We supply spraying machines and trained pilots to farm cooperatives that grow rice and wheat on small plots.
We need an unmanned crop-spraying helicopter for fields that ground sprayers can't enter.

1. It carries 15 kg of spray liquid. Its take-off mass, with everything full, is at most 40 kg.
2. It sprays a full load in 12 minutes or less, over a swath of at least 4 m. Its balance must not shift as the liquid runs out.
3. It flies for at least 30 minutes before it needs new energy. There is no mains power at the field, and a turnround may take only a few minutes.
4. The main rotor sweeps a circle of at most 2.6 m, because crews start from farm tracks.
5. It travels on a trailer bed within 2.5 m length, 1.6 m width and 0.95 m height. Blades may be folded, but nothing is taken off.
6. If drive power fails in the air, the pilot must still be able to steer it down. The controls stay powered for at least 10 minutes after that.
7. It hovers for long periods at 40 °C, in dust and in its own spray mist.
8. It survives a level landing at 3 g, fully loaded, on soft or stubbled ground.
9. A hand switch on the machine stops both drive and spraying.
10. It takes the M10 x 1 flat-fan nozzles and the hose of 6 mm bore that our depots stock.
11. Cooperatives' mechanics replace blades, landing gear, tanks and wear parts with ordinary hand tools, without breaking bonded joints.
12. We expect to buy 200 a year. This is a mid-priced working machine: cost matters, but so do cheap repairs. Processes and suppliers are open.

The designer's answer:

## What 40 kg in hover asks for

Lift is 40 x 9.81, or about 400 N. Over a 2.3 m disc of 4.15 m² the ideal power is 400^1.5 / √(2 x 1.225 x 4.15) = 2.5 kW. I allow 4.5 kW at the mast for a real rotor, which is 35 N m at 1,220 rpm. The tail rotor, 1.49 m behind the mast, must push 35 / 1.49 = 23 N, which takes about 0.4 kW.

## The main choices

| Choice | Taken | Alternative, and why it loses |
|---|---|---|
| Energy | Petrol twin, 100 cc, 6.5 kW | Battery: 4.9 kW x 0.5 h / 0.18 kWh/kg = 13.6 kg, nearly the payload |
| Main rotor | 2.3 m | 1.8 m: power rises to 4.5 x 2.3 / 1.8 = 5.7 kW, leaving too little for tail, fan and climb |
| Reduction 6.4:1 | Belt 30:48, then gear 20:80 | One belt stage: a 192-tooth wheel, 306 mm across, would run into the tanks |
| Tail drive | Toothed belt in the boom, twisted a quarter turn | Shaft: two bevel gearboxes and bearings along the boom |
| Liquid | A tank on each side of the mast | One belly tank: 15 l over 400 x 250 mm needs 150 mm more leg |

## From crankshaft to rotor

The engine stands upright between two 3 mm side plates, 100 mm apart, with its cylinders out through windows. A centrifugal clutch lets it start unloaded. Two sprag freewheels sit in the large pulley. The tail pulley is on the rotor's side of them, so both rotors keep turning together when the engine stops.

| Place | Needed | Available |
|---|---|---|
| Main rotor | 35 N m in hover | 48 N m |
| Clutch | 8 N m | 20 N m |
| Freewheels | 8 x 1.6 = 12.8 N m | 2 x 17 N m |
| Main belt | 8 N m / 23.9 mm = 335 N | 2 x 200 N of pretension |
| Each swash servo, collective | about 1.1 N m | 1.1 N m rated, 3.2 at stall |
| Tail servo | about 1.2 N m | 1.1 N m rated, 3.2 at stall |

The servo loads rest on estimated blade moments of 3 and 1 N m and must be measured. At these the tail servo is over its rating and the swash servos have nothing to spare, so they need stronger servos or balance weights on the grips.

The large gear is acetal: light, and content with grease. In hover its teeth carry 35 / 0.08 = 438 N. At module 2 and 40 mm width, the root stress is 438 / (40 x 2 x 0.43) = 13 MPa, and 17 MPa at full power. It remains a wear part.

Two jack screws push the clutch block forward to tighten the main belt. The engine has slots too, and a pilot in the clutch keeps it in line with the drum. An M6 screw and a thick washer in the end of the drum's shaft hang it from its bearings; without them it could sink 0.5 mm onto the clutch.

## A blade that pulls 8.4 kN

Each blade weighs about 0.91 kg, centred 0.56 m out: 0.914 x 0.563 x 127.8² = 8.4 kN. A one-piece G10 spar runs from bolt to tip. Foam fills the section behind it, and a brass strip in front brings the balance forward. The strip also stores energy for a landing without power.

The pull passes through a 10 mm bolt in double shear, 8,400 / (2 x 78.5) = 53 MPa before bending, which is still to be worked out. It then goes into a thrust bearing with a static rating of 18.3 kN. Last comes the M8 screw in the spindle's end, at 8,400 / 36.6 = 230 MPa from the blade alone, before grip, root fittings and preload. That screw is the smallest section in the path and needs a start-stop test.

Two blades on one spindle let both fold back beside the boom, each about its one bolt.

## Cooling without forward speed

In hover there is no ram air. A 104 mm fan on the crankshaft draws from above and below, and two hoods turn its air down onto the fins.

## Liquid that leaves from the mast's line

Both tanks are centred on the mast fore and aft, so draining doesn't shift the balance that way if the empty machine balances there too. Fuel in the nose tank does shift it: 1.8 kg x 445 mm / 27.6 kg = 29 mm at worst, with the spray tanks empty. Either the controls are shown to trim that out, or the tank must move nearer the mast. The spray tanks feed one strainer with two inlets, which lets their levels equalise. At 2.5 bar the two nozzles pass 2 x 0.8 x √(2.5 / 3) = 1.46 l/min. They stand 700 mm out under a 1,150 mm blade, inboard of the tip vortices. The suction and pressure hoses pass down through the pump's tray and cross 70 mm or more below the exhaust.

## Boom and legs

Full power asks for 48 / 1.49 = 32 N at the tail. On 1.32 m of free 35 x 1 mm tube that is 42 N m / 883 mm³ = 48 MPa, before the struts help. The mast stands nearer the front leg, and full fuel moves the balance 19 mm forward, so in a 3 g landing at 42.6 kg that leg takes 63%, or 393 N at each end, 205 mm outside its clamp: 81 N m / 464 mm³ = 174 MPa in 20 x 2 mm tube, which yields at about 240.

## Making 200 a year

| Pieces | Material | Process and what it asks |
|---|---|---|
| Side and base plates, decks | 6061 | Laser; flat, holes cut with the outline, threads tapped after |
| Bearing blocks, clamps | 6061 | Milling; seats 0.03 mm over the bearing, for retaining compound |
| Rotor hub, grips, swash rings | 7075 | Turning and milling |
| Mast, spindle, tail shaft | Hardened shaft steel | Sawing and drilling of ground bar |
| Pinion shaft; main gear | 42CrMo4; acetal | Turning and hobbing |
| Main blades | SMC skin, G10, foam, brass | Thin plies laid round the core, cured in a two-part mould |
| Hoods, tail blades | PA6-GF30 | Injection moulding; draft, one tool for both sides |
| Electronics boxes | PBT-GF30 | Injection moulding; drafted walls |
| Tanks | HDPE | Rotational moulding; rounded, 3 mm walls |
| Legs, skids | 6061 tube | Bending |
| Tube joints | PA12 | Printing; no tool |
| Exhaust headers; silencers | 304; 6061 | Bending; sawing, turning and welding |

Engine, clutch, belts, pulleys, bearings, servos, pump and nozzles are bought.

## Wires

All servos stand on the frame, so no wire crosses a turning joint. Plugs under the boom part the two electronics boxes. The satellite receiver sits far aft, away from the ignition.

## Assembly and service

Gearbox, engine and cross members are screwed to the left plate, then the right plate closes the frame. Belly, legs and exhaust follow. The tail belt drops over the open tops of mast and pinion before the upper blocks go on. Main belt, controls, head, tanks and blades come last. A main belt change means taking off the drum's end screw, the clutch block and the left swash servo, which overhangs the belt. A tail belt change also takes off head, swashplate, upper blocks and tail rotor, which is a workshop job.

## Check against the brief

The saving in mass, the means of sensing the ground after radio loss and the other changes asked for here are not yet in the model that follows, and hold up its release.

| Need | Verdict |
|---|---|
| 1. 15 kg, 40 kg at take-off | Missed. The budget was 22.5 kg empty; the pieces add up to about 25.8. With 15 kg of liquid and 1.8 of fuel that is 42.6 kg. At 40 kg it carries about 12. Frame, drive and landing gear must lose 2.6 kg between them, and their strength be worked out anew; if they can't, will the buyer accept 12 kg a load? |
| 2. 12 min, 4 m swath, balance | Time: 15 / 1.46 = 10.3 min if the pump gives that flow at 2.5 bar, which has to be measured. Balance and swath to be tested |
| 3. 30 min | To be tested: 1.8 kg of fuel / (5 kW x 0.5 kg/kWh) = 43 min. Turnround to be timed |
| 4. Rotor circle | Met, 2.30 m |
| 5. Transport | Met only while the pitch is held: about 2.22 x 1.42 x 0.82 m with the blades folded at zero pitch; at 6 degrees, with the servos centred, one tip stands at 0.93 m, and beyond about 7 degrees it would be too high. Nothing holds it with the power off, so the blades need a rest |
| 6. Power failure | Control power met: 3.7 Ah / 13.8 A = 16 min. Descent to be tested |
| 7. Heat, dust, mist | To be tested; boxes are gasketed. At 40 °C and 42.6 kg the rotor asks for 39 N m, and the engine leaves about 48 x 0.92 - 3 = 41 before the fan: mass must fall or power rise. The exhaust runs under 50 mm from the plastic tanks, which need a heat shield |
| 8. 3 g landing | To be tested: the leg tubes hold by the sum above, but printed joints, clamps and tank mounts need a drop test |
| 9. Hand stop | Met in wiring only: it cuts ignition, starter and pump, but sits 0.9 m inside the circle of a rotor 0.77 m up. It must move, or get a pull cord, to be reached while that turns |
| 10. Nozzles, hose | Met: M10 x 1 ports, barbs for 6 mm bore |
| 11. Hand tools | Met for blades, landing gear, tanks, belts and main gear, though the tail belt is slow and the main gear means opening the frame. Met for bearings too: most are bonded in, and are changed with the parts they are bonded to, so no bond is broken. Those parts must be stocked with their bearings in, and cost more than a bearing alone |
| 12. Price | Not costed |

Other weak spots: the 0.8 mm blade skin is thin for SMC, so it must be laid up, not flowed, and fatigue-tested. The aluminium spray tube needs rinsing after corrosive mixes. When the radio falls silent the controller stops the pump, hovers, lands under power and cuts the ignition only on the ground, since cutting it in the air can bring the machine down on someone. How it senses the ground has still to be worked out and tested.

design.py (build123d, millimetres) builds the pieces and their assembly, and ends with product, the parts list, where each made piece names the folder of its shop programs. Its other words: bodies: what moves as one, the first standing still; joins: how the copies of a body hold; joints: a tree, each at 0 in the pose drawn; loops: pins that close a linkage; couples: gears, screws, belts and cables; order: each copy with the way it comes from, and how far; show: about six seconds of the product at work; carries: the load of its use; yearly: how many are made in a year; spec: the ratings, loads, sizes and flows of such a product; drives: what moves each axis; tools: tool points with their payload; balances: it walks, flies, swims or balances; harnesses: wires and cables with their ends, holds and runs, cut to length. Part 1 of 5:

FILE: design.py
"""Unmanned crop-spraying helicopter. X forward, Y left, Z up; the mast stands at x = y = 0."""

import math

from build123d import *


X, Y, Z = Vector(1, 0, 0), Vector(0, 1, 0), Vector(0, 0, 1)
SIDES = (-1, 1)
PITCH = {3: 0.5, 4: 0.7, 5: 0.8, 6: 1, 8: 1.25}  # ISO metric coarse
CLEAR = {3: 3.4, 4: 4.5, 5: 5.5, 6: 6.6, 8: 9}  # ISO 273 medium
LEAD_IN = 0.5
RELIEF = 0.3  # of a shoulder, clear of a bearing's other ring
SLIP = 0.02  # comes off a shaft that is pushed into its bore
RUN = 0.04  # comes off a shaft that runs in its bore
EASY = 0.1  # play of a drilled sleeve
BOND = 0.03  # gap for retaining compound round a bearing
TIGHT = 0.03  # interference of a press fit
MAST_THREAD, SHAFT_THREAD, SPACER_THREAD, TAIL_THREAD = (8, 18), (6, 15), (4, 14), (3, 9)  # size and depth of the threads in shaft ends
CLINCH_D = 5.4  # hole for a self-clinching M4 nut
WASHER_T = 0.8  # ISO 7089 M4
SLIT = 3.2  # of every pinch clamp

# Frame
FRAME_HALF = 50  # half the room between the side plates
PLATE_T = 3
FRAME_OUT = FRAME_HALF + PLATE_T
BASE_Z = 260  # top of the base plate
BELLY_Z = BASE_Z - PLATE_T
SIDE_THREAD = 11  # depth of the M4 holes that the side plates are screwed to
BAR_HALF, BAR_T, BAR_SCREW_X = 21, 12, 7
BAR_BOLTS = [(x, y) for x in (-15.5, 15.5) for y in (-36, 36)]
NOSE_BAR_X, SHELF_Z = 385, 390
SHELF_X = (286, 530)
SPACER_D = 10
SPACERS = [(-133, 566), (340, 552)]  # x, z of those that only tie the plates
SWITCH_AT, SMALL_HOLES = (-222, 310), [(122, 608), (186, 287)]
BEARER, BEARER_WALL, BEARER_ACCESS = 20, 1.5, 12  # two square tubes across the belly carry the tanks
CLEAT_HALF, CLEAT_W, CLEAT_SCREW_X = 14, 16, 9  # each hangs on both side plates by a cleat
TIE_HOLES = [(-10, 571), (-112, 571)] + [(x, z + side * 4.5) for x, z in ((0, 312), (96, 318), (-163, 528), (0, 478), (138, 440)) for side in SIDES]

# Transmission
MODULE, GEAR_TEETH, PINION_TEETH, BACKLASH = 2, 80, 20, 0.15
PINION_X = MODULE * (GEAR_TEETH + PINION_TEETH) / 2
BELT_PITCH, BELT_LAND, BELT_BACK = 5, 0.57, 1.17  # HTD 5M
CLUTCH_TEETH, DRIVEN_TEETH, TAKE_OFF_TEETH, TAIL_TEETH = 30, 48, 20, 16
MAIN_BELT_W, TAIL_BELT_W = 25, 9
ENGINE_X = PINION_X + 119  # nominal centres of a 435-5M belt
TAKE_UP, JACK_X, JACK_Y, JACK_BAR = 1.5, 150, 30, 10  # clutch block and engine slide so far each way; two jack screws give the belt 200 N a strand
MAST_D, SHAFT_D = 20, 15
B6004, B6002, B6902, B6808, B6700, B688, B686, B685 = (20, 42, 12), (15, 32, 9), (15, 28, 7), (40, 52, 7), (10, 15, 3), (8, 16, 5), (6, 13, 5), (5, 11, 5)
SEAT = {size: round(size[1] + BOND, 2) for size in (B6004, B6002, B6902, B6808, B6700, B688, B686)}
THRUST_51102, THRUST_F6, FREEWHEEL = (15, 28, 9), (6, 12, 4.5), (15, 35, 11)
BLOCK_T = 16
LOWER_Z, MIDDLE_Z, UPPER_Z = 385, 520, 564  # undersides of the three mast blocks
GEAR_BLOCK_SCREWS, TOP_BLOCK_SCREWS = (-21, 29, 111), (-25, 25)
GEAR_Z, GEAR_W, GEAR_RIM_R = 409, 40, 71  # the greased teeth bear 13 MPa at their roots in hover, 17 at full power
GEAR_WEB_Z, GEAR_WEB, GEAR_SEAT_R, GEAR_BOLT_R = 425, 8, 62, 56
GEAR_HUB_Z, GEAR_HUB_FLAT, GEAR_PIN_Z = LOWER_Z + B6004[2], 15, 413
TAKE_OFF_Z, PULLEY_Z, PULLEY_H = 455, 540, 30
LONG_SLEEVE, SHORT_SLEEVE = 25, 6
KEY_W, KEY_L, KEY_DEPTH, KEY_TOP = 5, 16, 3, 2.3  # DIN 6885 A
LOW_KEY_H, LOW_KEY_L, LOW_KEY_DEPTH, LOW_KEY_TOP = 3, 20, 1.9, 1.2  # DIN 6885-3, in the bore of a CSK15PP freewheel
RING_KEY_W, RING_KEY_DEPTH = 2, 0.6  # in its outer ring
CIRCLIP_T, CIRCLIP_GROOVE = 1.5, (37, 1.6)  # DIN 472 for a 35 mm bore
TAKE_OFF_KEY_Z, PULLEY_KEY_Z, DRUM_KEY_Z = 466, 553, 561.5
DRUM_Z, DRUM_BORE, DRUM_FLOOR = 522, 64, 15
PILOT_BUSH = (6, 10, 6)  # ISO 2795; it centres the drum on the clutch
CLUTCH_BLOCK_Z, CLUTCH_BLOCK_T, CLUTCH_BLOCK_HALF, CLUTCH_BLOCK_SCREWS = 619, 14, 57, (-50, -36, 36, 50)  # z of its top
CLUTCH_SEAT = 2 * B6002[2] + LONG_SLEEVE
KEEPER_X = 19.5

# Engine, cooling and exhaust
MOUNT_T, MOUNT_SCREWS, ENGINE_BOLT = 12, (-58, -48, 48, 58), 32
ENGINE_Z, CYLINDER_Z, HEAD_Y = LOWER_Z + MOUNT_T, 455, 125
CRANK_D, FAN_Z, FAN_D, FAN_HUB_H, FAN_VANES = 14, 499, 104, 22, 14
FAN_EYE_R, FAN_SPOKES = 35, 5  # the fan draws from below through its disc, as well as from above
CARB_X, CARB_Z, THROTTLE_ARM, THROTTLE_Y = 52, 445, 16, -22
HOOD_Z, HOOD_HALF, HOOD_REACH, HOOD_H, HOOD_WALL = 495, 58, 120, 68, 2
HOOD_R, HOOD_EAR_X, HOOD_EAR_Z = 22, 76, 33
CASING_H, DOME_Y, HOOD_LUG_X, HOOD_LUG_Y, DRAFT = 26, 47, 63, -69, 1
IGNITION_X, IGNITION_Z, IGNITION_EAR, EAR_T = 213, 369, 45, 3
PORT_X, PORT_BOLT, FLANGE_T = 40, 21, 4
PIPE_Y, PIPE_Z, PIPE_D, PIPE_WALL, PIPE_R = 80, 208, 25, 0.8, 60
PIPE_WAY = [(ENGINE_X + PORT_X, CYLINDER_Z), (383, CYLINDER_Z), (292, PIPE_Z), (-48, PIPE_Z)]
SILENCER_X, SILENCER_L, SILENCER_D, SILENCER_WALL = -120, 235, 48, 1
CONE_L, CONE_SPIGOT, STINGER_D, STINGER_L, STINGER_IN = 70, 8, 16, 64, 8
HANGER_X, COUPLER_D, COUPLER_L, CLIP_W = -136, 31, 46, 12

# Servos and ball links
SERVO_L, SERVO_W, SERVO_UP, SERVO_DOWN, SERVO_OFFSET = 40.4, 20, 10, 26.7, 10.1
SERVO_HOLES = [(x, y) for x in (-24.75, 24.75) for y in (-5, 5)]  # standard servo ears
SERVO_EAR_T, HORN_R, HORN_FACE = 2.5, 22, 17.4
BRACKET_T, BRACKET_AXIS, BRACKET_FOOT, BRACKET_SCREW = 8, 18, 5.5, 12
BALL_D, BALL_RISE, BALL_NECK, EYE_L = 7, 6, 5, 15
DECK_Z, DECK_T = UPPER_Z + BLOCK_T, 5
DECK_SCREWS = [(26, -15), (-26, -15), (0, 30)]
SWASH_SERVOS = [("rear", 180, -1), ("right", -60, 1), ("left", 60, 1)]  # azimuth, and 1 where the lead points outward

# Swashplate and head
SWASH_Z, SWASH_DROP, FIXED_LUG_R, TURNING_LUG_R = 648, 11, 38, 26
SWASH_BALL, SWASH_RACE = (29, 16), (35, 10)  # diameter, width of the spherical bearing's two rings
GUIDE_X, GUIDE_T, GUIDE_H, GUIDE_SCREW, GUIDE_PIN_D, GUIDE_PIN_L, GUIDE_PIN_IN = 46, 6, 74, 5, 4, 24, 9
HUB_Z, HUB_HALF, HUB_TOP, HUB_STEM, HUB_DROP = 773, 19, 17, 16, 73
MAST_Z = (LOWER_Z + 0.5, HUB_Z - 22)
MAST_BORE = (14, 155)  # hollow above its top bearing
HEAD_PIN_Z, CROSS_HOLE = 736, 6.1
DAMPER_D, DAMPER_L = 23, 8
SHIM_T, TEETER_BORE = 1, 17  # the spindle stops in this bore at 5 degrees of teeter; the grips clear the hub to 7
GRIP_X, GRIP_D, GRIP_L, GRIP_FLAT = HUB_HALF + 2 * SHIM_T, 36, 94, 17
THRUST_X, FORK_X, FORK_D, FORK_FLAT = 25, 55, 44, 20.5  # from the grip's inner end; the fork swells round the blade bolt
OUTBOARD_X = THRUST_X + THRUST_51102[2] + SHIM_T  # the feathering bearings stand so far apart: 1.8 kN on each at 2 g, of 2.25 static
SPINDLE_HALF = GRIP_X + OUTBOARD_X + B6902[2] + SHIM_T
ARM_SCREWS, ARM_FOOT, PITCH_ARM_R = (11, 20), 6, 40
DRIVER_Z, DRIVER_REACH, DRIVER_LINK_L = 706, 36, 38
PIVOT_D, PIVOT_L, PIVOT_PLAY = 4, 6, 0.1

# Blades
ROTOR_R, BOLT_R, CONING = 1150, 100, 2.5
BLADE_BOLT, TAIL_BOLT = (10, 40), (4, 20)  # plain shoulders, 1 shorter than their forks are wide, so that the nuts pinch the roots
RIGGING = 6  # blade pitch with the servos centred: it runs from -6 to 18 degrees, and 40 kg hover at 8
CHORD, THICKNESS = 90, 0.14  # NACA 0014
SPAN, NOSE = ROTOR_R - BOLT_R, -0.28 * CHORD
ROOT_HALF, ROOT_T, ROOT_L, ROOT_PLATE_T, BUSH_D = 22, 16, 95, 2, 14
ROOT_SPACER_D, ROOT_SPACER_T = 30, 5
FORK_GAP = ROOT_T + 2 * (ROOT_PLATE_T + ROOT_SPACER_T)
WEIGHT_W, WEIGHT_L, WEIGHT_X, WEIGHT_Y = 6, 700, 520, -17  # brass strip behind the leading edge
WEIGHT_START, WEIGHT_END = WEIGHT_X - WEIGHT_L / 2, WEIGHT_X + WEIGHT_L / 2
WEIGHT_RAMP, SPAR_R = 100, 3.5  # its seat in the spar runs out gently inboard, and ends at a shoulder outboard
SPAR_BACK = [(12, 17, SPAR_R), (95, 2, 300), (250, -7, 600), (WEIGHT_END, -8.5, 30), (SPAN - ROOT_L, 6)]  # where spar and core meet, from the root's outer end
SKIN_T, ROOT_SKIN_T = 0.8, 1.2  # four plies, and six round the root
SPAR_EDGE_R, SPAR_EDGE_OUT = 1.5, 8  # the plies wrap the root round this radius, which runs out before the flare
ROOT_CROWN = 0.3  # the root's sides bulge toward the mould's parting
FILLED_CHORD, TIP_CAP = (0.06, 0.92), 3  # spar and core lie between these shares of the chord; nose, trailing edge and tip are solid plies
TAIL_R, TAIL_BOLT_R, TAIL_CHORD, TAIL_ROOT_HALF, TAIL_ROOT_T = 200, 41, 36, 9, 4.4

# Boom and tail
BOOM_Z, BOOM_D, BOOM_WALL = 470, 35, 1
BOOM_X = (-1468, -95)
SADDLE_X, SADDLE_T, SADDLE_DROP, SADDLE_BOLT, SADDLE_SCREWS = (-105, -160), 16, 28, 24, (-8, -21)
ROLLER_X, STRAND_Y = -86, 13  # two rollers lead the tail belt into the boom
ROLLER_Y = STRAND_Y + (BELT_LAND + BELT_BACK + B685[1]) / 2 + 0.03
CLAMP_T, CLAMP_TOP, CLAMP_SCREW, CLAMP_EAR, CLAMP_PINCH = 12, 32, 14, 7, 10.5
BOX_CLAMPS, RADIO_X, GPS_X = (-396, -330), -655, -920
STRUT_AT, STRUT_D, STRUT_EYE_T, STRUT_START = (-236, 350), 8, 5, 22
TAIL_X, TAIL_Y, TAIL_SHAFT_Y = -1490, -92, (-102, 29)
HOUSING_L, HOUSING_HALF, HOUSING_EAR, HOUSING_PINCH = 74, 23, 9, [(12, 25), (62, 25)]
CHEEK_T, CHEEK_HALF, CHEEK_POST_X = 6, 18, -24
CHEEK_SCREWS = [(x, z) for x in (6, 16) for z in (-13.5, 13.5)]  # from the housing's rear face
GUARD_SCREWS = [(32, -16), (66, -16)]
GUARD_T = 6
TAIL_SERVO_X = 56
SLIDER_Y, SLIDER_L, TAIL_ARM_R, TAIL_BALL_X, TAIL_LINK_L = -42.5, 40, 18, 9, 21
STUD_SEAT, STUD_RISE, STUD_BALL = 13, 6, 5  # the slider is pushed less than half its length off its axis, so it cannot lock
CRANK_PIVOT_X = 7
CRANK_ARMS = (BOOM_X[0] + CRANK_PIVOT_X - TAIL_X, HOUSING_HALF + BRACKET_AXIS - HORN_R - SLIDER_Y)
CRANK_Z = -HOUSING_HALF - PIVOT_L + PIVOT_PLAY  # its underside, from the boom's axis
TAIL_BRACKET_Z = CRANK_Z + HORN_FACE + BRACKET_T / 2
TAIL_GRIP_X, TAIL_GRIP_D, TAIL_GRIP_L, TAIL_GRIP_FLAT, TAIL_GRIP_WEB = 9, 17, 39, 10.5, 2
TAIL_LUG, TAIL_FORK = TAIL_BALL_X + BALL_RISE - TAIL_GRIP_X, TAIL_BOLT_R - TAIL_GRIP_X - TAIL_ROOT_HALF - 1
TAIL_JOURNAL = 2 * B686[2] + TAIL_GRIP_WEB + THRUST_F6[2]  # each blade pulls 0.93 kN, and 1.25 with its grip
TAIL_HUB_THREAD, TAIL_BUSH_D, TAIL_BUSH_L, TAIL_SPACER_T = (4, 9), 6, 12, 4
TAIL_FORK_W, TAIL_FORK_FOOT, TAIL_FORK_GAP = 13, TAIL_FORK - 6, TAIL_ROOT_T + 2 * TAIL_SPACER_T
TAIL_PIN_D, TAIL_PIN_L, TAIL_PULLEY_PIN_Y = 3, 16, 11

# Undercarriage
TUBE_D, TUBE_WALL, TEE_D, TEE_HALF, TEE_BORE = 20, 1.5, 28, 17, 20.3
LEG_X, TRACK_HALF, LEG_R, LEG_WALL = (-232, 168), 250, 90, 2
SKID_Z, SKID_X, LOOP_R, RAIL_Z = TEE_D / 2, (-292, 329), 49, 136
LOOP_Z = SKID_Z + 2 * LOOP_R
SOCKET_START, SOCKET_BOLT, SOCKET_END = 12, 26, 37  # from the axis of the tube that a tee sits on
LEG_CLAMP_H, LEG_CLAMP_T, SPLIT = 13, 18, 0.4
ARCH_Z = BELLY_Z - LEG_CLAMP_H

# Tanks and spray gear
TANK_L, TANK_H, TANK_WALL = 286, 302, 3
TANK_W, TANK_Y = 110, 145
TANK_SHOULDER, TANK_TOP_HALF, TANK_R, TANK_END_R = 244, 38, 24, 20
GROOVE_X, GROOVE_R, GROOVE_DEPTH, HOOP_D = 55, 5, 4, 4
HOOP_FOOT, HOOP_HEAD, KEYHOLE_RISE = 12, (7, 2.5), 13
NECK_D, NECK_H, CAP_D, CAP_H = 66, 44, 80, 34
PAD_AT = [(-95, 300), (95, 300), (0, 495)]
NECK_LEAD, FUEL_NECK_LEAD, NECK_PLAIN, CAP_PLAY, SEAL_T, SEAL_GAP = 8, 5, 7, 0.4, 2, 1.6
TANK_MOUTH, FUEL_MOUTH, SPIGOT_D, HOSE_D = 48, 22, 12, 8
FUEL_X, FUEL_L, FUEL_W, FUEL_H, FUEL_R, FOAM_T = 445, 174, 97, 183, 16, 3
FUEL_NECK_X, FUEL_NECK_D, FUEL_NECK_H, FUEL_CAP_D, FUEL_CAP_H, FUEL_PORT_X, FUEL_PORT_D = 39, 34, 23, 43, 18, -55, 16
FUEL_GROOVE_Z, FUEL_GROOVE_DEPTH, BUCKLE_Z = 42, 2, 40  # a stiffening groove round the fuel tank, and the buckle of its strap
BAND_AT, BAND_W, BAND_T, STRAP_X, STRAP_W, STRAP_T = (336, 490), 14, 1.5, 452, 20, 1.5
PUMP_TRAY_X, PUMP_TRAY_Z, PUMP_TRAY_HALF, TRAY_T, TRAY_FLANGE = (-135, 90), 145, 40, 2, 24
TRAY_SCREWS = [(x, y) for x in (PUMP_TRAY_X[0] - 15, PUMP_TRAY_X[1] + 15) for y in (-32, 32)]
PUMP_X, PUMP_AXIS, PUMP_FEET = -78, 28, [(x, y) for x in (-35, 0) for y in (-28, 28)]
STRAINER_X, STRAINER_FEET = 55, [(22, -22), (22, 22)]
PUMP_OUT, STRAINER_IN = Vector(42, 0, -17), Vector(4, 22, 3)  # barbs that point down through the tray, away from the exhaust
SPRAY_X, SPRAY_Z, SPRAY_D, SPRAY_WALL, NOZZLE_Y, INLET_Y = -14, 116, 16, 1.5, 700, -135
HOLDER_HALF, HOLDER_PORT, HOLDER_STOP = 12, 20, 7

# Electronics
BOX_L, BOX_W, BOX_H, LID_H, CASE_WALL = 160, 80, 48, 12, 2
GASKET_T, GASKET_GAP, LID_STOP_D = 1.5, 1, 4.8
RIM_BAND_H, RIM_BAND_T = 14, 0.4  # stiffens the long sides under the gasket
BOX_X, POWER_BOX_X = sum(BOX_CLAMPS) / 2, -128
BUFFER_H, BUFFERS = 8, [(x, y) for x in (-50, 50) for y in (-24, 24)]
BOARD_L, BOARD_W, BOARD_T, BOARD_X, BOARD_Z = 110, 64, 1.6, -14, 10
BOARD_HOLES = [(x, y) for x in (-50, 50) for y in (-27, 27)]
GROMMET_Z, GROMMET_HOLE, SMALL_GROMMET_HOLE = 31, 25, 12
GPS_W, GPS_H, GPS_HOLES = 66, 62, [(x, y) for x in (-18, 18) for y in (-18, 18)]
BATTERY_X, BATTERY_L, BATTERY_W, BATTERY_H, BATTERY_STRAPS = 76, 138, 46, 24, (30, 130)
MASTER_L, MASTER_W, MASTER_H, MASTER_EAR, LEAD_HOLE = 80, 44, 30, 30, (143, 345, 28)  # master switch outside the left plate
VENT_AT, VENT_D = (60, 0), 5  # the barometer's static port, under the box and out of the downwash


# ---------------------------------------------------------------- features that the pieces share

CUT = Mode.SUBTRACT


def outline(corners):
    """A face through corners (x, y) or (x, y, radius)."""
    runs = []
    for before, corner, after in zip(corners[-1:] + corners[:-1], corners, corners[1:] + corners[:1]):
        at, radius = Vector(corner[:2]), corner[2] if len(corner) > 2 else 0
        a, b = (Vector(before[:2]) - at).normalized(), (Vector(after[:2]) - at).normalized()
        half = math.radians(a.get_angle(b)) / 2
        reach = radius / math.tan(half)
        runs.append([at + a * reach, at + (a + b).normalized() * (radius / math.sin(half) - radius), at + b * reach] if radius else [at])
    edges = []
    for run, following in zip(runs, runs[1:] + runs[:1]):
        if len(run) == 3:
            edges.append(Edge.make_three_point_arc(*run))
        if (following[0] - run[-1]).length > 1e-6:
            edges.append(Edge.make_line(run[-1], following[0]))
    face = Face(Wire(edges))
    return face if face.normal_at().Z > 0 else -face


def rectangle(x0, x1, y0, y1, radius=0):
    return [(x0, y0, radius), (x1, y0, radius), (x1, y1, radius), (x0, y1, radius)]


def about_x(half):
    """Corners completed by their mirror image in the x axis."""
    return half + [(c[0], -c[1], *c[2:]) for c in half[::-1]]


def about_y(half):
    return half + [(-c[0], *c[1:]) for c in half[::-1]]


def slab(corners, start, end, plane=Plane.XY, mode=Mode.ADD):
    with BuildSketch(plane.offset(start)) as sketch:
        add(outline(corners))
    extrude(sketch.sketch, amount=end - start, dir=plane.z_dir, mode=mode)


def turned(profile, at=(0, 0, 0), along=Z, mode=Mode.ADD):
    """Revolves a profile of (radius, height) about an axis."""
    frame = Plane(at, z_dir=along)
    with BuildSketch(Plane(at, x_dir=frame.x_dir, z_dir=-frame.y_dir)) as sketch:
        add(outline(profile))
    revolve(sketch.sketch, Axis(at, along), mode=mode)


def boss(d, length, along, *places, mode=Mode.ADD):
    with Locations(*[Plane(at, z_dir=along) for at in places]):
        Cylinder(d / 2, length, align=(Align.CENTER, Align.CENTER, Align.MIN), mode=mode)


def holes(d, depth, along, *places):
    boss(d, depth, along, *places, mode=CUT)


def drafted(d, length, along, *places, mode=Mode.ADD):
    """A moulded boss or cored hole that widens from d."""
    with Locations(*[Plane(at, z_dir=along) for at in places]):
        Cone(d / 2, d / 2 + length * math.tan(math.radians(0.6 * DRAFT)), length, align=(Align.CENTER, Align.CENTER, Align.MIN), mode=mode)


def seat(d, depth, along, at):
    """A bore with a lead-in."""
    turned([(0, 0), (d / 2 + LEAD_IN, 0), (d / 2, LEAD_IN), (d / 2, depth), (0, depth)], at, along, CUT)


def tapped(d, depth, along, *places):
    """Blind threads, drilled three pitches deeper."""
    core, floor = (d - PITCH[d]) / 2, depth + 3 * PITCH[d]
    for at in places:
        turned([(0, 0), (d / 2, 0), (d / 2, depth), (core, depth), (core, floor), (0, floor + 0.6 * core)], at, along, CUT)


def side_threads(places):
    """The M4 threads at (x, z) in both ends of a piece that lies between the side plates."""
    for side in SIDES:
        tapped(4, SIDE_THREAD, Y * -side, *[(x, side * FRAME_HALF, z) for x, z in places])


def hexagon(flats, start, end, mode=Mode.ADD):
    with BuildSketch(Plane.XY.offset(start)) as sketch:
        RegularPolygon(flats / 2, 6, major_radius=False)
    extrude(sketch.sketch, amount=end - start, mode=mode)


def key_seat(z, length=KEY_L, depth=KEY_DEPTH):
    """The seat of a DIN 6885 A key in a 15 mm shaft."""
    slab(rectangle(-KEY_W / 2, KEY_W / 2, z - length / 2, z + length / 2, KEY_W / 2), SHAFT_D / 2 - depth, SHAFT_D / 2, Plane.YZ, CUT)


def keyway(bore, length, width=KEY_W, depth=KEY_TOP):
    slab(rectangle(0, bore / 2 + depth, -width / 2, width / 2), 0, length, mode=CUT)


def tube(d, bore, length):
    with BuildPart() as piece:
        boss(d, length, Z, (0, 0, 0))
        holes(bore, length, Z, (0, 0, 0))
    return piece.part


def bent(way, radius, d, wall=0):
    """Rod or tube bent through the corners (x, z) of its centre line."""
    with BuildLine(Plane.XZ) as line:
        FilletPolyline(*way, radius=radius)
    with BuildSketch(Plane(line.line @ 0, z_dir=line.line % 0)) as section:
        Circle(d / 2)
        if wall:
            Circle(d / 2 - wall, mode=CUT)
    sweep(section.sketch, line.wire())


def neck_thread(d, lead, start, turns, play=0, mode=Mode.ADD):
    """The coarse right-hand thread of a filler neck, a quarter of its lead high; with play, the groove for it."""
    half = [(d / 2 - 0.5, lead / 4 + 0.3 + play), (d / 2 + lead / 4 + 2 * play, lead / 10)]
    way = Wire([Edge.make_helix(lead, lead, d / 2)])
    turn = Solid.sweep(Plane.XZ * outline(about_x(half)), way, is_frenet=True)
    for k in range(turns):
        add(Pos(Vector(start) + Z * k * lead) * Rot(0, 0, 90) * turn, mode=mode)


def polar(radius, degrees):
    return radius * math.cos(math.radians(degrees)), radius * math.sin(math.radians(degrees))


def gear_teeth(teeth, start, end):
    """A disc with 20 degree involute teeth, one of them on +x."""
    pitch = MODULE * teeth / 2
    base, root, tip = pitch * math.cos(math.radians(20)), pitch - 1.25 * MODULE, pitch + MODULE

    def half_tooth(r):
        roll = [math.acos(min(base / radius, 1)) for radius in (pitch, r)]
        return math.degrees((math.pi * MODULE / 2 - BACKLASH) / (2 * pitch) + math.tan(roll[0]) - roll[0] - math.tan(roll[1]) + roll[1])

    edges, flank = [], (max(base, root), pitch, tip)
    for k in range(teeth):
        middle = 360 * k / teeth
        for side in SIDES:
            points = [polar(r, middle + side * half_tooth(r)) for r in flank]
            edges.append(Edge.make_three_point_arc(*points))
            if base > root:
                edges.append(Edge.make_line(polar(root, middle + side * half_tooth(root)), points[0]))
        edges.append(Edge.make_line(*[polar(tip, middle + side * half_tooth(tip)) for side in SIDES]))
        edges.append(Edge.make_line(polar(root, middle + half_tooth(root)), polar(root, middle + 360 / teeth - half_tooth(root))))
    with BuildSketch(Plane.XY.offset(start)) as sketch:
        add(Face(Wire(edges)))
    extrude(sketch.sketch, amount=end - start, dir=Z)


def lugged_disc(radius, reach, width, azimuths, start, end):
    """A disc with radial lugs, blended for the cutter."""
    with BuildSketch(Plane.XY.offset(start)) as sketch:
        with Locations(Rot(0, 0, azimuths[0])):
            Circle(radius)
        with Locations(*[Rot(0, 0, a) for a in azimuths]):
            Rectangle(reach, width, align=(Align.MIN, Align.CENTER))
        fillet([v for v in sketch.vertices() if abs(math.hypot(v.X, v.Y) - radius) < 0.01], 3.5)
    extrude(sketch.sketch, amount=end - start)


# ---------------------------------------------------------------- frame

HOOD_SCREWS = [(ENGINE_X + side * HOOD_EAR_X, HOOD_Z + HOOD_EAR_Z) for side in SIDES]
IGNITION_SCREWS = [(IGNITION_X + side * IGNITION_EAR, IGNITION_Z) for side in SIDES]
CROSS_BARS = [(LEG_X[0], BASE_Z), (LEG_X[1], BASE_Z), (NOSE_BAR_X, SHELF_Z - PLATE_T - BAR_T)]
LOWER_SCREWS, MIDDLE_SCREWS = ([(x, z + BLOCK_T / 2) for x in GEAR_BLOCK_SCREWS] for z in (LOWER_Z, MIDDLE_Z))
UPPER_SCREWS = [(x, UPPER_Z + BLOCK_T / 2) for x in TOP_BLOCK_SCREWS]
ENGINE_SCREWS = [(ENGINE_X + x, LOWER_Z + MOUNT_T / 2) for x in MOUNT_SCREWS]
JACK_Z = CLUTCH_BLOCK_Z - CLUTCH_BLOCK_T / 2
CLUTCH_SCREWS = [(ENGINE_X + x, JACK_Z) for x in CLUTCH_BLOCK_SCREWS]
CROSS_BAR_SCREWS = [[(x + side * BAR_SCREW_X, z + BAR_T / 2) for side in SIDES] for x, z in CROSS_BARS]
BOOM_SCREWS = [[(x, BOOM_Z + z) for z in SADDLE_SCREWS] for x in SADDLE_X]
FRAME_SCREWS = [*LOWER_SCREWS, *ENGINE_SCREWS, *sum(CROSS_BAR_SCREWS + BOOM_SCREWS, []), *SPACERS, (JACK_X, JACK_Z)]
CLEAT_SCREWS = [(a * GROOVE_X + b * CLEAT_SCREW_X, BASE_Z + BAR_T / 2) for a in SIDES for b in SIDES]
MASTER_AT = (IGNITION_X - IGNITION_EAR, IGNITION_Z - MASTER_EAR)
MASTER_BOLT = (MASTER_AT[0], MASTER_AT[1] - MASTER_EAR)
WING_HALF, CLEAT_Y = TANK_Y + TANK_W / 2 + 7, FRAME_OUT + CLEAT_W / 2


def swash_servo_frame(azimuth, lead):
    """Origin, lead end and output direction of a swash servo; its horn points at the mast."""
    radial, out = Vector(polar(1, azimuth)), Vector(polar(1, azimuth + 90))
    origin = radial * (FIXED_LUG_R + BALL_RISE + HORN_R) - out * (HORN_FACE + BALL_RISE) + Z * (DECK_Z + DECK_T + BRACKET_AXIS)
    return origin, radial * lead, out


def bracket_foot(origin, lead, out, up):
    return origin - lead * SERVO_OFFSET - out * (BRACKET_T / 2) - up * BRACKET_AXIS


def bracket_screws(origin, lead, out, up=Z):
    return [bracket_foot(origin, lead, out, up) + lead * (side * BRACKET_SCREW) for side in SIDES]


THROTTLE_SERVO = (Vector(ENGINE_X + CARB_X + THROTTLE_ARM + HORN_R, THROTTLE_Y + HORN_FACE, SHELF_Z + BRACKET_AXIS), -X, -Y)
TAIL_SERVO = (Vector(BOOM_X[0] + TAIL_SERVO_X + SERVO_OFFSET, HOUSING_HALF + BRACKET_AXIS, BOOM_Z + CRANK_Z + HORN_FACE), X, -Z)


def make_side_plate():
    """Drawn flat: its x and y are the helicopter's x and z."""
    rim = [(-253, BASE_Z, 3), (192, BASE_Z, 3), (197, 298, 20), (288, 350, 60), (426, 378, 5), (389, 443, 40), (362, 489, 40), (352, 560, 50),
           (305, 617, 45), (220, 628, 150), (110, 618, 8), (98, DECK_Z, 8), (-162, DECK_Z, 14), (-178, 520, 40), (-180, 453, 20), (-246, 403, 25)]
    windows = [
        [(150, 404, 12), (284, 404, 12), (284, 525, 20), (260, 582, 22), (178, 585, 30), (150, 555, 20)],  # cylinder
        rectangle(-72, 72, GEAR_Z - 5, GEAR_Z + GEAR_W + 5, 8),  # main gear
        [(-216, 358, 10), (-100, 358, 10), (-100, 432, 10), (-178, 432, 14), (-216, 402, 14)],
        [(-205, 284, 10), (-116, 284, 10), (-116, 340, 10), (-190, 340, 20)],
        [(118, 274, 5), (168, 288, 6), (118, 322, 5)],
        [(-74, 278, 8), (-8, 278, 8), (-8, 366, 8), (-74, 366, 8)],
        [(8, 278, 8), (74, 278, 8), (74, 322, 8), (104, 366, 8), (8, 366, 8)],
        rectangle(-86, -22, 470, 510, 8),
        rectangle(22, 120, 470, 510, 8),
        rectangle(-152, -72, 524, 552, 8),
        rectangle(-60, -32, 522, 546, 8),
        rectangle(40, 100, 522, 546, 8),
    ]
    with BuildPart() as plate:
        with BuildSketch():
            add(outline(rim))
            add([outline(window) for window in windows], mode=CUT)
            for x, z, d in [(368, 430, 24), LEAD_HOLE, (312, 373, 17), (302, 553, 14), (127, 583, 28), (143, 393, 15), (*SWITCH_AT, 12.2)]:
                with Locations((x, z)):
                    Circle(d / 2, mode=CUT)
            with Locations(*FRAME_SCREWS, *MIDDLE_SCREWS, *UPPER_SCREWS, *HOOD_SCREWS, *IGNITION_SCREWS, *CLEAT_SCREWS, *PAD_AT, *TIE_HOLES, *SMALL_HOLES, MASTER_BOLT, STRUT_AT, BAND_AT):
                Circle(CLEAR[4] / 2, mode=CUT)
            with Locations(*CLUTCH_SCREWS):
                SlotCenterToCenter(2 * TAKE_UP, CLEAR[4], mode=CUT)
            with Locations(*[(side * GROOVE_X, BASE_Z + HOOP_WAY[-1][1] + KEYHOLE_RISE) for side in SIDES]):  # keyholes for the tank hoops
                Circle(HOOP_HEAD[0] / 2 + 0.5, mode=CUT)
                with Locations((0, -KEYHOLE_RISE / 2)):
                    SlotCenterToCenter(KEYHOLE_RISE, HOOP_D + 0.2, rotation=90, mode=CUT)
        extrude(amount=PLATE_T)
    return plate.part


def make_base_plate():
    """The frame's floor; the tanks stand on its wings, over the bearers."""
    with BuildPart() as plate:
        with BuildSketch():
            add(outline(about_x([(LEG_X[0] - BAR_HALF, FRAME_OUT, 3), (-147, FRAME_OUT, 10), (-147, 110, 20), (-125, WING_HALF, 25), (125, WING_HALF, 25), (140, FRAME_OUT, 10), (LEG_X[1] + BAR_HALF, FRAME_OUT, 3)])))
            for side in SIDES:
                with Locations((0, side * 130)):
                    RectangleRounded(84, 120, 14, mode=CUT)
                with Locations((-91, side * 130), (91, side * 130)):
                    RectangleRounded(44, 120, 14, mode=CUT)
                with Locations(*[(s * GROOVE_X, side * HOOP_Y) for s in SIDES], *[(HANGER_X, side * PIPE_Y + s * CLAMP_SCREW) for s in SIDES]):
                    Circle(CLEAR[4] / 2, mode=CUT)
                with Locations(*[(x, side * (BATTERY_W / 2 + 1.5)) for x in BATTERY_STRAPS]):
                    SlotCenterToCenter(STRAP_W, 4, mode=CUT)
            for x, length, width in ((LEG_X[0], 24, 52), (POWER_BOX_X, 80, 44), (92, 44, 30), (LEG_X[1], 24, 52)):
                with Locations((x, 0)):
                    RectangleRounded(length, width, 8, mode=CUT)
            with Locations((-20, 0)):
                RectangleRounded(36, 64, 10, mode=CUT)  # way of the pump's lead
            with Locations((-20, -39)):
                Circle(CLEAR[4] / 2, mode=CUT)  # for its tie
            with Locations(*[(leg + x, y) for leg in LEG_X for x, y in BAR_BOLTS], *[(a * GROOVE_X, b * CLEAT_Y) for a in SIDES for b in SIDES]):
                Circle(CLEAR[5] / 2, mode=CUT)
            with Locations(*[(POWER_BOX_X + x, y) for x, y in BUFFERS]):
                Circle(CLEAR[3] / 2, mode=CUT)
        extrude(amount=PLATE_T)
        holes(CLINCH_D, PLATE_T, Z, *TRAY_SCREWS)
    return plate.part


def make_cross_bar():
    with BuildPart() as bar:
        slab(rectangle(-BAR_HALF, BAR_HALF, -FRAME_HALF, FRAME_HALF, 4), 0, BAR_T)
        slab(rectangle(-14, 14, -28, 28, 7), 0, BAR_T, mode=CUT)
        holes(5, BAR_T, Z, *BAR_BOLTS)
        side_threads([(side * BAR_SCREW_X, BAR_T / 2) for side in SIDES])
    return bar.part


def make_tank_bearer():
    """Along y under the base plate; the tools reach its screws and the hoops' nuts through its lower wall"""
    half, inside = BEARER / 2, BEARER / 2 - BEARER_WALL
    with BuildPart() as bearer:
        slab(rectangle(-half, half, -half, half), -WING_HALF, WING_HALF, Plane.XZ)
        slab(rectangle(-inside, inside, -inside, inside), -WING_HALF, WING_HALF, Plane.XZ, CUT)
        for y, d in ((CLEAT_Y, CLEAR[5]), (HOOP_Y, CLEAR[4])):
            holes(d, BEARER_WALL, Z, *[(0, side * y, inside) for side in SIDES])
            holes(BEARER_ACCESS, BEARER_WALL, Z, *[(0, side * y, -half) for side in SIDES])
    return bearer.part


def make_bearer_cleat():
    with BuildPart() as cleat:
        slab(rectangle(-CLEAT_HALF, CLEAT_HALF, 0, CLEAT_W, 1.5), 0, BAR_T)
        holes(5, BAR_T, Z, (0, CLEAT_W / 2))
        tapped(4, SIDE_THREAD, Y, *[(side * CLEAT_SCREW_X, 0, BAR_T / 2) for side in SIDES])
    return cleat.part


def make_jack_bar():
    """Ties the side plates behind the clutch block, which its two screws push forward"""
    half = JACK_BAR / 2
    with BuildPart() as bar:
        Box(JACK_BAR, 2 * FRAME_HALF, JACK_BAR)
        holes(4, JACK_BAR, X, *[(-half, side * JACK_Y, 0) for side in SIDES])
        side_threads([(0, 0)])
    return bar.part


def rod(d, length):
    turned([(0, 0), (d / 2 - LEAD_IN, 0), (d / 2, LEAD_IN), (d / 2, length - LEAD_IN), (d / 2 - LEAD_IN, length), (0, length)])


def post(d, length, thread, depth):
    with BuildPart() as piece:
        rod(d, length)
        tapped(thread, depth, Z, (0, 0, 0))
        tapped(thread, depth, -Z, (0, 0, length))
    return piece.part


def make_frame_spacer():
    return post(SPACER_D, 2 * FRAME_HALF, *SPACER_THREAD)


def make_nose_shelf():
    with BuildPart() as shelf:
        slab(rectangle(SHELF_X[0] - NOSE_BAR_X, SHELF_X[1] - NOSE_BAR_X, -FUEL_W / 2, FUEL_W / 2, 12), 0, PLATE_T)
        for rear, front, half in ((-12, 12, 26), (26, 74, 26), (86, 134, 32)):
            slab(rectangle(rear, front, -half, half, 8), 0, PLATE_T, mode=CUT)
        holes(CLEAR[5], PLATE_T, Z, *BAR_BOLTS)
        holes(CLEAR[4], PLATE_T, Z, *[(at.X - NOSE_BAR_X, at.Y) for at in bracket_screws(*THROTTLE_SERVO)])
    return shelf.part


def make_servo_deck():
    rim = [(-112, 12, 6), (-44, 12, 10), (-38, -46, 10), (-16, -48, 10), (12, -98, 6), (32, -90, 6), (36, -46, 20), (56, -14, 10), (56, 14, 10),
           (80, 62, 6), (62, 74, 6), (40, 48, 12), (-36, 48, 10), (-44, 38, 6), (-112, 38, 6)]
    with BuildPart() as deck:
        slab(rim, 0, DECK_T)
        holes(B6004[1] - 4, DECK_T, Z, (0, 0))  # its rim keeps the top bearing in
        holes(CLEAR[4], DECK_T, Z, *DECK_SCREWS)
        holes(4, DECK_T, Z, *[(at.X, at.Y) for _, *servo in SWASH_SERVOS for at in bracket_screws(*swash_servo_frame(*servo))])
        holes(CLEAR[3], DECK_T, Z, *[(GUIDE_X, side * GUIDE_SCREW) for side in SIDES])
    return deck.part


def make_servo_bracket():
    with BuildPart() as bracket:
        notch = SERVO_L / 2 + 0.3
        slab(about_y([(32, 0, 1), (32, 29, 3), (notch, 29, 1), (notch, BRACKET_FOOT, 3.2)]), -BRACKET_T / 2, BRACKET_T / 2)
        holes(4, BRACKET_T, Z, *[(x, BRACKET_AXIS + y, -BRACKET_T / 2) for x, y in SERVO_HOLES])
        holes(CLEAR[4], BRACKET_FOOT, Y, *[(side * BRACKET_SCREW, 0, 0) for side in SIDES])
    return bracket.part


# ---------------------------------------------------------------- transmission

def make_gear_block():
    """Carries one bearing of the mast and one of the pinion shaft; the lower one lies seats down."""
    with BuildPart() as block:
        arms = []
        for x, before, after in zip(GEAR_BLOCK_SCREWS, (None, 27, 22), (27, 22, None)):
            arms += [(x - 7, before, 7)] * bool(before) + [(x - 7, FRAME_HALF, 2), (x + 7, FRAME_HALF, 2)] + [(x + 7, after, 7)] * bool(after)
        slab(about_x(arms + [(PINION_X + 23, 10, 20)]), 0, BLOCK_T)
        slab(rectangle(38, 76, -14, 14, 8), 0, BLOCK_T, mode=CUT)
        for x, (_, outside, width) in ((0, B6004), (PINION_X, B6002)):
            seat(outside + BOND, width, -Z, (x, 0, BLOCK_T))
            holes(outside - 5, BLOCK_T, Z, (x, 0))
        side_threads([(x, BLOCK_T / 2) for x in GEAR_BLOCK_SCREWS])
    return block.part


def make_top_block():
    with BuildPart() as block:
        x = TOP_BLOCK_SCREWS[1]
        slab(about_x(about_y([(x + 7, FRAME_HALF, 2), (x - 7, FRAME_HALF, 2), (x - 7, 36, 7)])), 0, BLOCK_T)
        seat(SEAT[B6004], B6004[2], -Z, (0, 0, BLOCK_T))
        holes(B6004[1] - 5, BLOCK_T, Z, (0, 0))
        tapped(4, 9, -Z, *[(x, y, BLOCK_T) for x, y in DECK_SCREWS])
        side_threads([(x, BLOCK_T / 2) for x in TOP_BLOCK_SCREWS])
    return block.part


def make_clutch_block():
    with BuildPart() as block:
        slab(about_x(about_y([(CLUTCH_BLOCK_HALF, FRAME_HALF, 2), (29, FRAME_HALF, 2), (29, 26, 7)])), -CLUTCH_BLOCK_T, 0)
        boss(44, CLUTCH_SEAT + 3, -Z, (0, 0, 0))
        for side in SIDES:
            slab(rectangle(side * 31, side * 50, -28, 28, 7), -CLUTCH_BLOCK_T, 0, mode=CUT)
        seat(SEAT[B6002], CLUTCH_SEAT, -Z, (0, 0, 0))
        holes(B6002[1] - 5, CLUTCH_SEAT + 3, -Z, (0, 0))
        tapped(4, 11, -Z, *[(side * KEEPER_X, 0, 0) for side in SIDES])
        side_threads([(x, -CLUTCH_BLOCK_T / 2) for x in CLUTCH_BLOCK_SCREWS])
    return block.part


def make_engine_mount():
    with BuildPart() as mount:
        slab(about_y(about_x([(64, FRAME_HALF, 2), (64, 30, 3), (44, 30, 8)])), 0, MOUNT_T)
        with BuildSketch():
            SlotCenterToCenter(6, 56)  # round the starter
            with GridLocations(2 * ENGINE_BOLT, 2 * ENGINE_BOLT, 2, 2):
                SlotCenterToCenter(2 * TAKE_UP, CLEAR[6])  # the engine follows the drum when the belt is tensioned
        extrude(amount=MOUNT_T, mode=CUT)
        side_threads([(x, MOUNT_T / 2) for x in MOUNT_SCREWS])
    return mount.part


def make_mast():
    with BuildPart() as mast:
        rod(MAST_D - RUN, MAST_Z[1] - MAST_Z[0])
        tapped(*MAST_THREAD, Z, (0, 0, 0))
        bore, depth = MAST_BORE
        turned([(0, 0), (bore / 2, 0), (bore / 2, depth), (0, depth + 0.3 * bore)], (0, 0, MAST_Z[1] - MAST_Z[0]), -Z, CUT)
        holes(CROSS_HOLE, MAST_D, X, *[(-MAST_D / 2, 0, z - MAST_Z[0]) for z in (GEAR_PIN_Z, HEAD_PIN_Z)])
    return mast.part


COLLAR = [(MAST_D / 2, 0), (13, 0), (13, 6), (16, 6), (16, 15.5), (15.5, 16), (MAST_D / 2, 16)]
COLLAR_SCREW_Z = 11


def make_mast_collar():
    with BuildPart() as collar:
        turned(COLLAR)
        holes(5, 32, X, (-16, 0, COLLAR_SCREW_Z))
    return collar.part


HUB_WEB_Z = GEAR_WEB_Z - GEAR_HUB_Z
GEAR_HUB = [(MAST_D / 2, 0), (13, 0), (13, 6), (17, 6), (17, HUB_WEB_Z), (GEAR_SEAT_R - RUN, HUB_WEB_Z), (GEAR_SEAT_R - RUN, HUB_WEB_Z + GEAR_WEB - LEAD_IN),
            (GEAR_SEAT_R - RUN - LEAD_IN, HUB_WEB_Z + GEAR_WEB), (MAST_D / 2 + LEAD_IN, HUB_WEB_Z + GEAR_WEB), (MAST_D / 2, HUB_WEB_Z + GEAR_WEB - LEAD_IN)]
GEAR_BOLTS = [polar(GEAR_BOLT_R, 60 * k) for k in range(6)]


def make_gear_hub():
    with BuildPart() as hub:
        turned(GEAR_HUB)
        with BuildSketch(Plane.XY.offset(HUB_WEB_Z)):
            with PolarLocations(0, 6, start_angle=30):
                add(outline([(14, 0, 6), (48, -21, 6), (48, 21, 6)]))
        extrude(amount=GEAR_WEB, mode=CUT)
        for side in SIDES:
            slab(rectangle(side * GEAR_HUB_FLAT, side * 18, -12, 12), 0, HUB_WEB_Z, mode=CUT)
        holes(CROSS_HOLE, 2 * GEAR_HUB_FLAT, X, (-GEAR_HUB_FLAT, 0, GEAR_PIN_Z - GEAR_HUB_Z))
        holes(4, GEAR_WEB, Z, *[(x, y, HUB_WEB_Z) for x, y in GEAR_BOLTS])
    return hub.part


GEAR_SKIRT = GEAR_WEB_Z - GEAR_Z
GEAR_FLANGE = (GEAR_SKIRT + GEAR_WEB, GEAR_SKIRT + 2 * GEAR_WEB)
GEAR_BORE = [(GEAR_RIM_R, 0), (GEAR_RIM_R - 4, GEAR_SKIRT), (GEAR_SEAT_R, GEAR_SKIRT), (GEAR_SEAT_R, GEAR_FLANGE[0]), *[(50, z) for z in GEAR_FLANGE],
             (GEAR_RIM_R - 2, GEAR_FLANGE[1]), (GEAR_RIM_R, GEAR_W)]


def make_main_gear():
    with BuildPart() as gear:
        gear_teeth(GEAR_TEETH, 0, GEAR_W)
        turned([(0, 0), *GEAR_BORE, (0, GEAR_W)], mode=CUT)
        holes(CLEAR[4], GEAR_W, Z, *GEAR_BOLTS)
    return gear.part


PINION_FACE = (GEAR_Z - LOWER_Z - 1, GEAR_Z - LOWER_Z + GEAR_W + 1)
PINION_L = MIDDLE_Z + BLOCK_T + SHORT_SLEEVE + 2 * FREEWHEEL[2] - LOWER_Z  # its stack; the shaft ends 0.5 short at each end
JOURNAL_R = (SHAFT_D - SLIP) / 2
PINION_FOOT = [(0, 0.5), (JOURNAL_R - LEAD_IN, 0.5), (JOURNAL_R, 1), (JOURNAL_R, B6002[2]), (10, B6002[2])]
PINION_HEAD = [(10, TAKE_OFF_Z - LOWER_Z), (JOURNAL_R, TAKE_OFF_Z - LOWER_Z), (JOURNAL_R, PINION_L - 1), (JOURNAL_R - LEAD_IN, PINION_L - 0.5), (0, PINION_L - 0.5)]


def make_pinion_shaft():
    with BuildPart() as shaft:
        turned(PINION_FOOT + PINION_HEAD)
        gear_teeth(PINION_TEETH, *PINION_FACE)
        key_seat(TAKE_OFF_KEY_Z - LOWER_Z)
        key_seat(PULLEY_KEY_Z - LOWER_Z, LOW_KEY_L, LOW_KEY_DEPTH)
        tapped(*SHAFT_THREAD, Z, (0, 0, 0.5))
        tapped(*SHAFT_THREAD, -Z, (0, 0, PINION_L - 0.5))
    return shaft.part


DRUM_H, DRUM_L = PULLEY_Z - DRUM_Z, CLUTCH_BLOCK_Z - DRUM_Z - 0.5

DRUM = [(0, DRUM_FLOOR + PILOT_BUSH[2]), (PILOT_BUSH[1] / 2, DRUM_FLOOR + PILOT_BUSH[2]), (PILOT_BUSH[1] / 2, DRUM_FLOOR + LEAD_IN), (PILOT_BUSH[1] / 2 + LEAD_IN, DRUM_FLOOR),
        (DRUM_BORE / 2, DRUM_FLOOR), (DRUM_BORE / 2, LEAD_IN), (DRUM_BORE / 2 + LEAD_IN, 0), (DRUM_BORE / 2 + 2.5, 0), (DRUM_BORE / 2 + 2.5, DRUM_H - 1),
        (DRUM_BORE / 2 + 1.5, DRUM_H), (JOURNAL_R, DRUM_H), (JOURNAL_R, DRUM_L - LEAD_IN), (JOURNAL_R - LEAD_IN, DRUM_L), (0, DRUM_L)]


def make_clutch_drum():
    with BuildPart() as drum:
        turned(DRUM)
        key_seat(DRUM_KEY_Z - DRUM_Z)
        tapped(*SHAFT_THREAD, -Z, (0, 0, DRUM_L))
    return drum.part


def make_long_sleeve():
    return tube(20, SHAFT_D + EASY, LONG_SLEEVE)


def make_short_sleeve():
    return tube(20, SHAFT_D + EASY, SHORT_SLEEVE)


# ---------------------------------------------------------------- cooling and exhaust

def make_fan():
    with BuildPart() as fan:
        boss(FAN_D, 3, Z, (0, 0, 0))
        boss(26, FAN_HUB_H, Z, (0, 0, 0))
        with BuildSketch():
            with PolarLocations((FAN_EYE_R + FAN_D / 2) / 2, FAN_VANES):
                SlotOverall(FAN_D / 2 - FAN_EYE_R, 2.4, rotation=25)
        extrude(amount=FAN_HUB_H - 4)
        with BuildSketch() as eye:
            Circle(FAN_EYE_R)
            Circle(14, mode=CUT)
            with PolarLocations(FAN_EYE_R / 2 + 1, FAN_SPOKES):
                Rectangle(FAN_EYE_R, 6, mode=CUT)
            fillet(eye.vertices(), 5.5)
        extrude(amount=3, mode=CUT)
        holes(CRANK_D, FAN_HUB_H, Z, (0, 0))
        keyway(CRANK_D, FAN_HUB_H)
    return fan.part


def hood_body(inset):
    """Half of the fan's casing, and the dome over one cylinder, so far inside their skin."""
    half, casing, top = HOOD_HALF - inset, CASING_H - inset, HOOD_H - inset
    lean = lambda z: (z - HOOD_WALL) * math.tan(math.radians(1.5 * DRAFT))
    with BuildPart() as body:
        slab(about_y([(half, HOOD_WALL), (half - lean(top), top, 34 - inset)]), 0, HOOD_REACH, Plane.XZ)
        ends = [(inset - HOOD_REACH, HOOD_WALL), (-DOME_Y - inset, HOOD_WALL), (-DOME_Y - inset - lean(top), top), (inset - HOOD_REACH + lean(top), top)]
        slab(ends, -HOOD_HALF, HOOD_HALF, Plane.YZ, Mode.INTERSECT)
        fillet([e for e in body.faces().sort_by(Axis.Y)[0].edges() if e.center().Z > HOOD_WALL + 1], HOOD_R - inset)
        slab(about_y([(half, HOOD_WALL), (half - lean(casing), casing, 3 - inset)]), -1, DOME_Y + 6, Plane.XZ)
    return body.part


def make_cooling_hood():
    """Turns the fan's air down onto the fins."""
    outside, inside = hood_body(0), hood_body(HOOD_WALL)
    with BuildPart() as hood:
        add(outside)
        slab(rectangle(-HOOD_LUG_X - 5, HOOD_LUG_X + 5, HOOD_LUG_Y - 7, HOOD_LUG_Y + 7, 4), HOOD_WALL, 2 * HOOD_WALL)
        add(inside, mode=CUT)
        slab([(2, 0), (2, CASING_H + 1), (-0.6, CASING_H + 1), (-0.1, 0)], -HOOD_HALF, HOOD_HALF, Plane.YZ, CUT)
        holes(90, HOOD_WALL, -Z, (0, 0, CASING_H))  # inlet round the clutch drum
        holes(CLEAR[3], HOOD_WALL, Z, *[(side * HOOD_LUG_X, HOOD_LUG_Y, HOOD_WALL) for side in SIDES])
    return hood.part


EAR_ROOT, EAR_HALF, EAR_TOP = -FRAME_OUT - 7, 7, HOOD_EAR_Z + 8


def hood_floor_plan():
    with BuildSketch() as plan:
        add(outline(about_y([(HOOD_HALF, -0.2), (HOOD_HALF, EAR_ROOT, 2), (HOOD_EAR_X + EAR_HALF, EAR_ROOT), (HOOD_EAR_X + EAR_HALF, HOOD_LUG_Y - 8, 8),
                             (HOOD_HALF, HOOD_LUG_Y - 8, 2), (HOOD_HALF, -HOOD_REACH, HOOD_R)])))
        add(outline(rectangle(-36, 36, 6 - HOOD_REACH, -56, 6)), mode=CUT)  # outlet over the fins
        Circle(FAN_EYE_R + 3, mode=CUT)  # lower inlet, round the engine's nose
    return plan.sketch


def make_hood_floor():
    """Shuts the hood from below, and hangs it on the side plate by two ears"""
    t, plan = HOOD_WALL, hood_floor_plan()
    ear = [(EAR_ROOT, 0), (-FRAME_OUT, 0, 2 * t), (-FRAME_OUT, EAR_TOP), (-FRAME_OUT - t, EAR_TOP), (-FRAME_OUT - t, t, t), (EAR_ROOT, t)]
    with BuildPart() as floor:
        extrude(plan, amount=t, dir=Z)
        for side in SIDES:
            slab(ear, side * HOOD_EAR_X - EAR_HALF, side * HOOD_EAR_X + EAR_HALF, Plane.YZ)
            holes(CLEAR[4], t, -Y, (side * HOOD_EAR_X, -FRAME_OUT, HOOD_EAR_Z))
            holes(CLEAR[3], t, Z, (side * HOOD_LUG_X, HOOD_LUG_Y))
    return floor.part


HEADER_WAY = [(x - PIPE_WAY[0][0], z - PIPE_WAY[0][1]) for x, z in PIPE_WAY]


def make_exhaust_header():
    with BuildPart() as header:
        bent(HEADER_WAY, PIPE_R, PIPE_D, PIPE_WALL)
    return header.part


def make_exhaust_flange():
    with BuildPart() as flange:
        slab(about_y([(7, -PORT_BOLT - 8, 6), (20, 0, 20), (7, PORT_BOLT + 8, 6)]), 0, FLANGE_T)
        holes(PIPE_D + 0.2, FLANGE_T, Z, (0, 0))
        holes(CLEAR[5], FLANGE_T, Z, *[(0, side * PORT_BOLT) for side in SIDES])
    return flange.part


SILENCER_R, SPIGOT_R = SILENCER_D / 2, SILENCER_D / 2 - SILENCER_WALL - 0.1
CONE_MOUTH = [(SPIGOT_R - 1.5, 4), (SPIGOT_R - 1.5, -CONE_SPIGOT), (SPIGOT_R, -CONE_SPIGOT), (SPIGOT_R, 0), (SILENCER_R, 0), (SILENCER_R, 2)]
INLET_CONE = CONE_MOUTH + [(PIPE_D / 2, CONE_L - 24), (PIPE_D / 2, CONE_L), (PIPE_D / 2 - 2, CONE_L), (PIPE_D / 2 - 2, CONE_L - 24)]
TAIL_CONE = CONE_MOUTH + [(STINGER_D / 2 + 1.5, CONE_L), (STINGER_D / 2 + 0.1, CONE_L), (STINGER_D / 2 + 0.1, CONE_L - STINGER_IN)]


def make_inlet_cone():
    with BuildPart() as cone:
        turned(INLET_CONE)
    return cone.part


def make_tail_cone():
    with BuildPart() as cone:
        turned(TAIL_CONE)
    return cone.part


def make_silencer_barrel():
    return tube(SILENCER_D, SILENCER_D - 2 * SILENCER_WALL, SILENCER_L)


def make_tail_pipe():
    return tube(STINGER_D, STINGER_D - 2, STINGER_L)


# ---------------------------------------------------------------- swashplate and head

def make_fixed_ring():
    """The swashplate's lower ring; its origin is in the plane of its three balls."""
    with BuildPart() as ring:
        lugged_disc(30, FIXED_LUG_R, 10, [0] + [azimuth for _, azimuth, _ in SWASH_SERVOS], -5.5, 4.5)
        seat(SEAT[B6808], 4.5 + B6808[2] / 2, -Z, (0, 0, 4.5))
        holes(B6808[1] - 4, 10, -Z, (0, 0, 4.5))
        for _, azimuth, _ in SWASH_SERVOS:
            tapped(3, 7, -Vector(polar(1, azimuth)), polar(FIXED_LUG_R, azimuth))
        holes(GUIDE_PIN_D, 14, -X, (FIXED_LUG_R, 0, 0))
    return ring.part


RING_SHOULDER, RING_FOOT, RING_TOP = B6808[2] / 2 - SWASH_DROP, -B6808[2] / 2 - SWASH_DROP, SWASH_RACE[1] / 2 + 1.5
RACE_R, RING_R = (SWASH_RACE[0] + BOND) / 2, (B6808[0] - BOND) / 2
RING_BORE = [(16, RING_TOP), (16, SWASH_RACE[1] / 2), (RACE_R, SWASH_RACE[1] / 2), (RACE_R, RING_FOOT + LEAD_IN), (RACE_R + LEAD_IN, RING_FOOT)]
RING_SPIGOT = [(RING_R - LEAD_IN, RING_FOOT), (RING_R, RING_FOOT + LEAD_IN), (RING_R, RING_SHOULDER), (21.5, RING_SHOULDER), (21.5, -4.5)]


def make_turning_ring():
    """The swashplate's upper ring; its origin is the centre that it tilts about."""
    with BuildPart() as ring:
        lugged_disc(22, TURNING_LUG_R, 9, [0, 90, 180, 270], -4.5, RING_TOP)
        turned([(0, RING_FOOT), *RING_SPIGOT, (0, -4.5)])
        turned([(0, RING_TOP), *RING_BORE, (0, RING_FOOT)], mode=CUT)
        for way in (X, Y):
            holes(3, 2 * TURNING_LUG_R, way, way * -TURNING_LUG_R)
    return ring.part


def make_swash_guide():
    with BuildPart() as guide:
        slab(about_y([(9, 0), (9, 14, 10), (7, GUIDE_H, 3)]), -GUIDE_T / 2, GUIDE_T / 2)
        with BuildSketch():
            with Locations((0, GUIDE_H)):
                SlotCenterToCenter(80, GUIDE_PIN_D + 0.1, rotation=90)
        extrude(amount=GUIDE_T, both=True, mode=CUT)
        tapped(3, 9, Y, *[(side * GUIDE_SCREW, 0, 0) for side in SIDES])
    return guide.part


def make_rotor_hub():
    with BuildPart() as hub:
        slab(rectangle(-HUB_HALF, HUB_HALF, -HUB_TOP, HUB_TOP, 4), -HUB_TOP, HUB_TOP)
        slab(rectangle(-HUB_STEM, HUB_STEM, -HUB_STEM, HUB_STEM, 9), -HUB_DROP, -HUB_TOP)
        seat(MAST_D, HUB_DROP - HUB_TOP, Z, (0, 0, -HUB_DROP))
        for side in SIDES:
            seat(DAMPER_D, DAMPER_L, X * -side, (side * HUB_HALF, 0, 0))
        holes(TEETER_BORE, 2 * HUB_HALF, X, (-HUB_HALF, 0, 0))
        holes(CROSS_HOLE, 2 * HUB_STEM, X, (-HUB_STEM, 0, HEAD_PIN_Z - HUB_Z))
        holes(3, 2 * HUB_STEM, Y, (0, -HUB_STEM, DRIVER_Z - HUB_Z))
    return hub.part


def make_damper():
    """Its wall is squeezed by a ninth."""
    return tube(DAMPER_D + 0.5, B6902[0] - 0.5, DAMPER_L)


def make_spindle():
    return post(B6902[0] - RUN, 2 * SPINDLE_HALF, *MAST_THREAD)


GRIP_BORE_R, GRIP_WEB_R, GRIP_MOUTH_R, FLARE_X = SEAT[B6902] / 2, 8.5, 14.5, OUTBOARD_X + B6902[2]
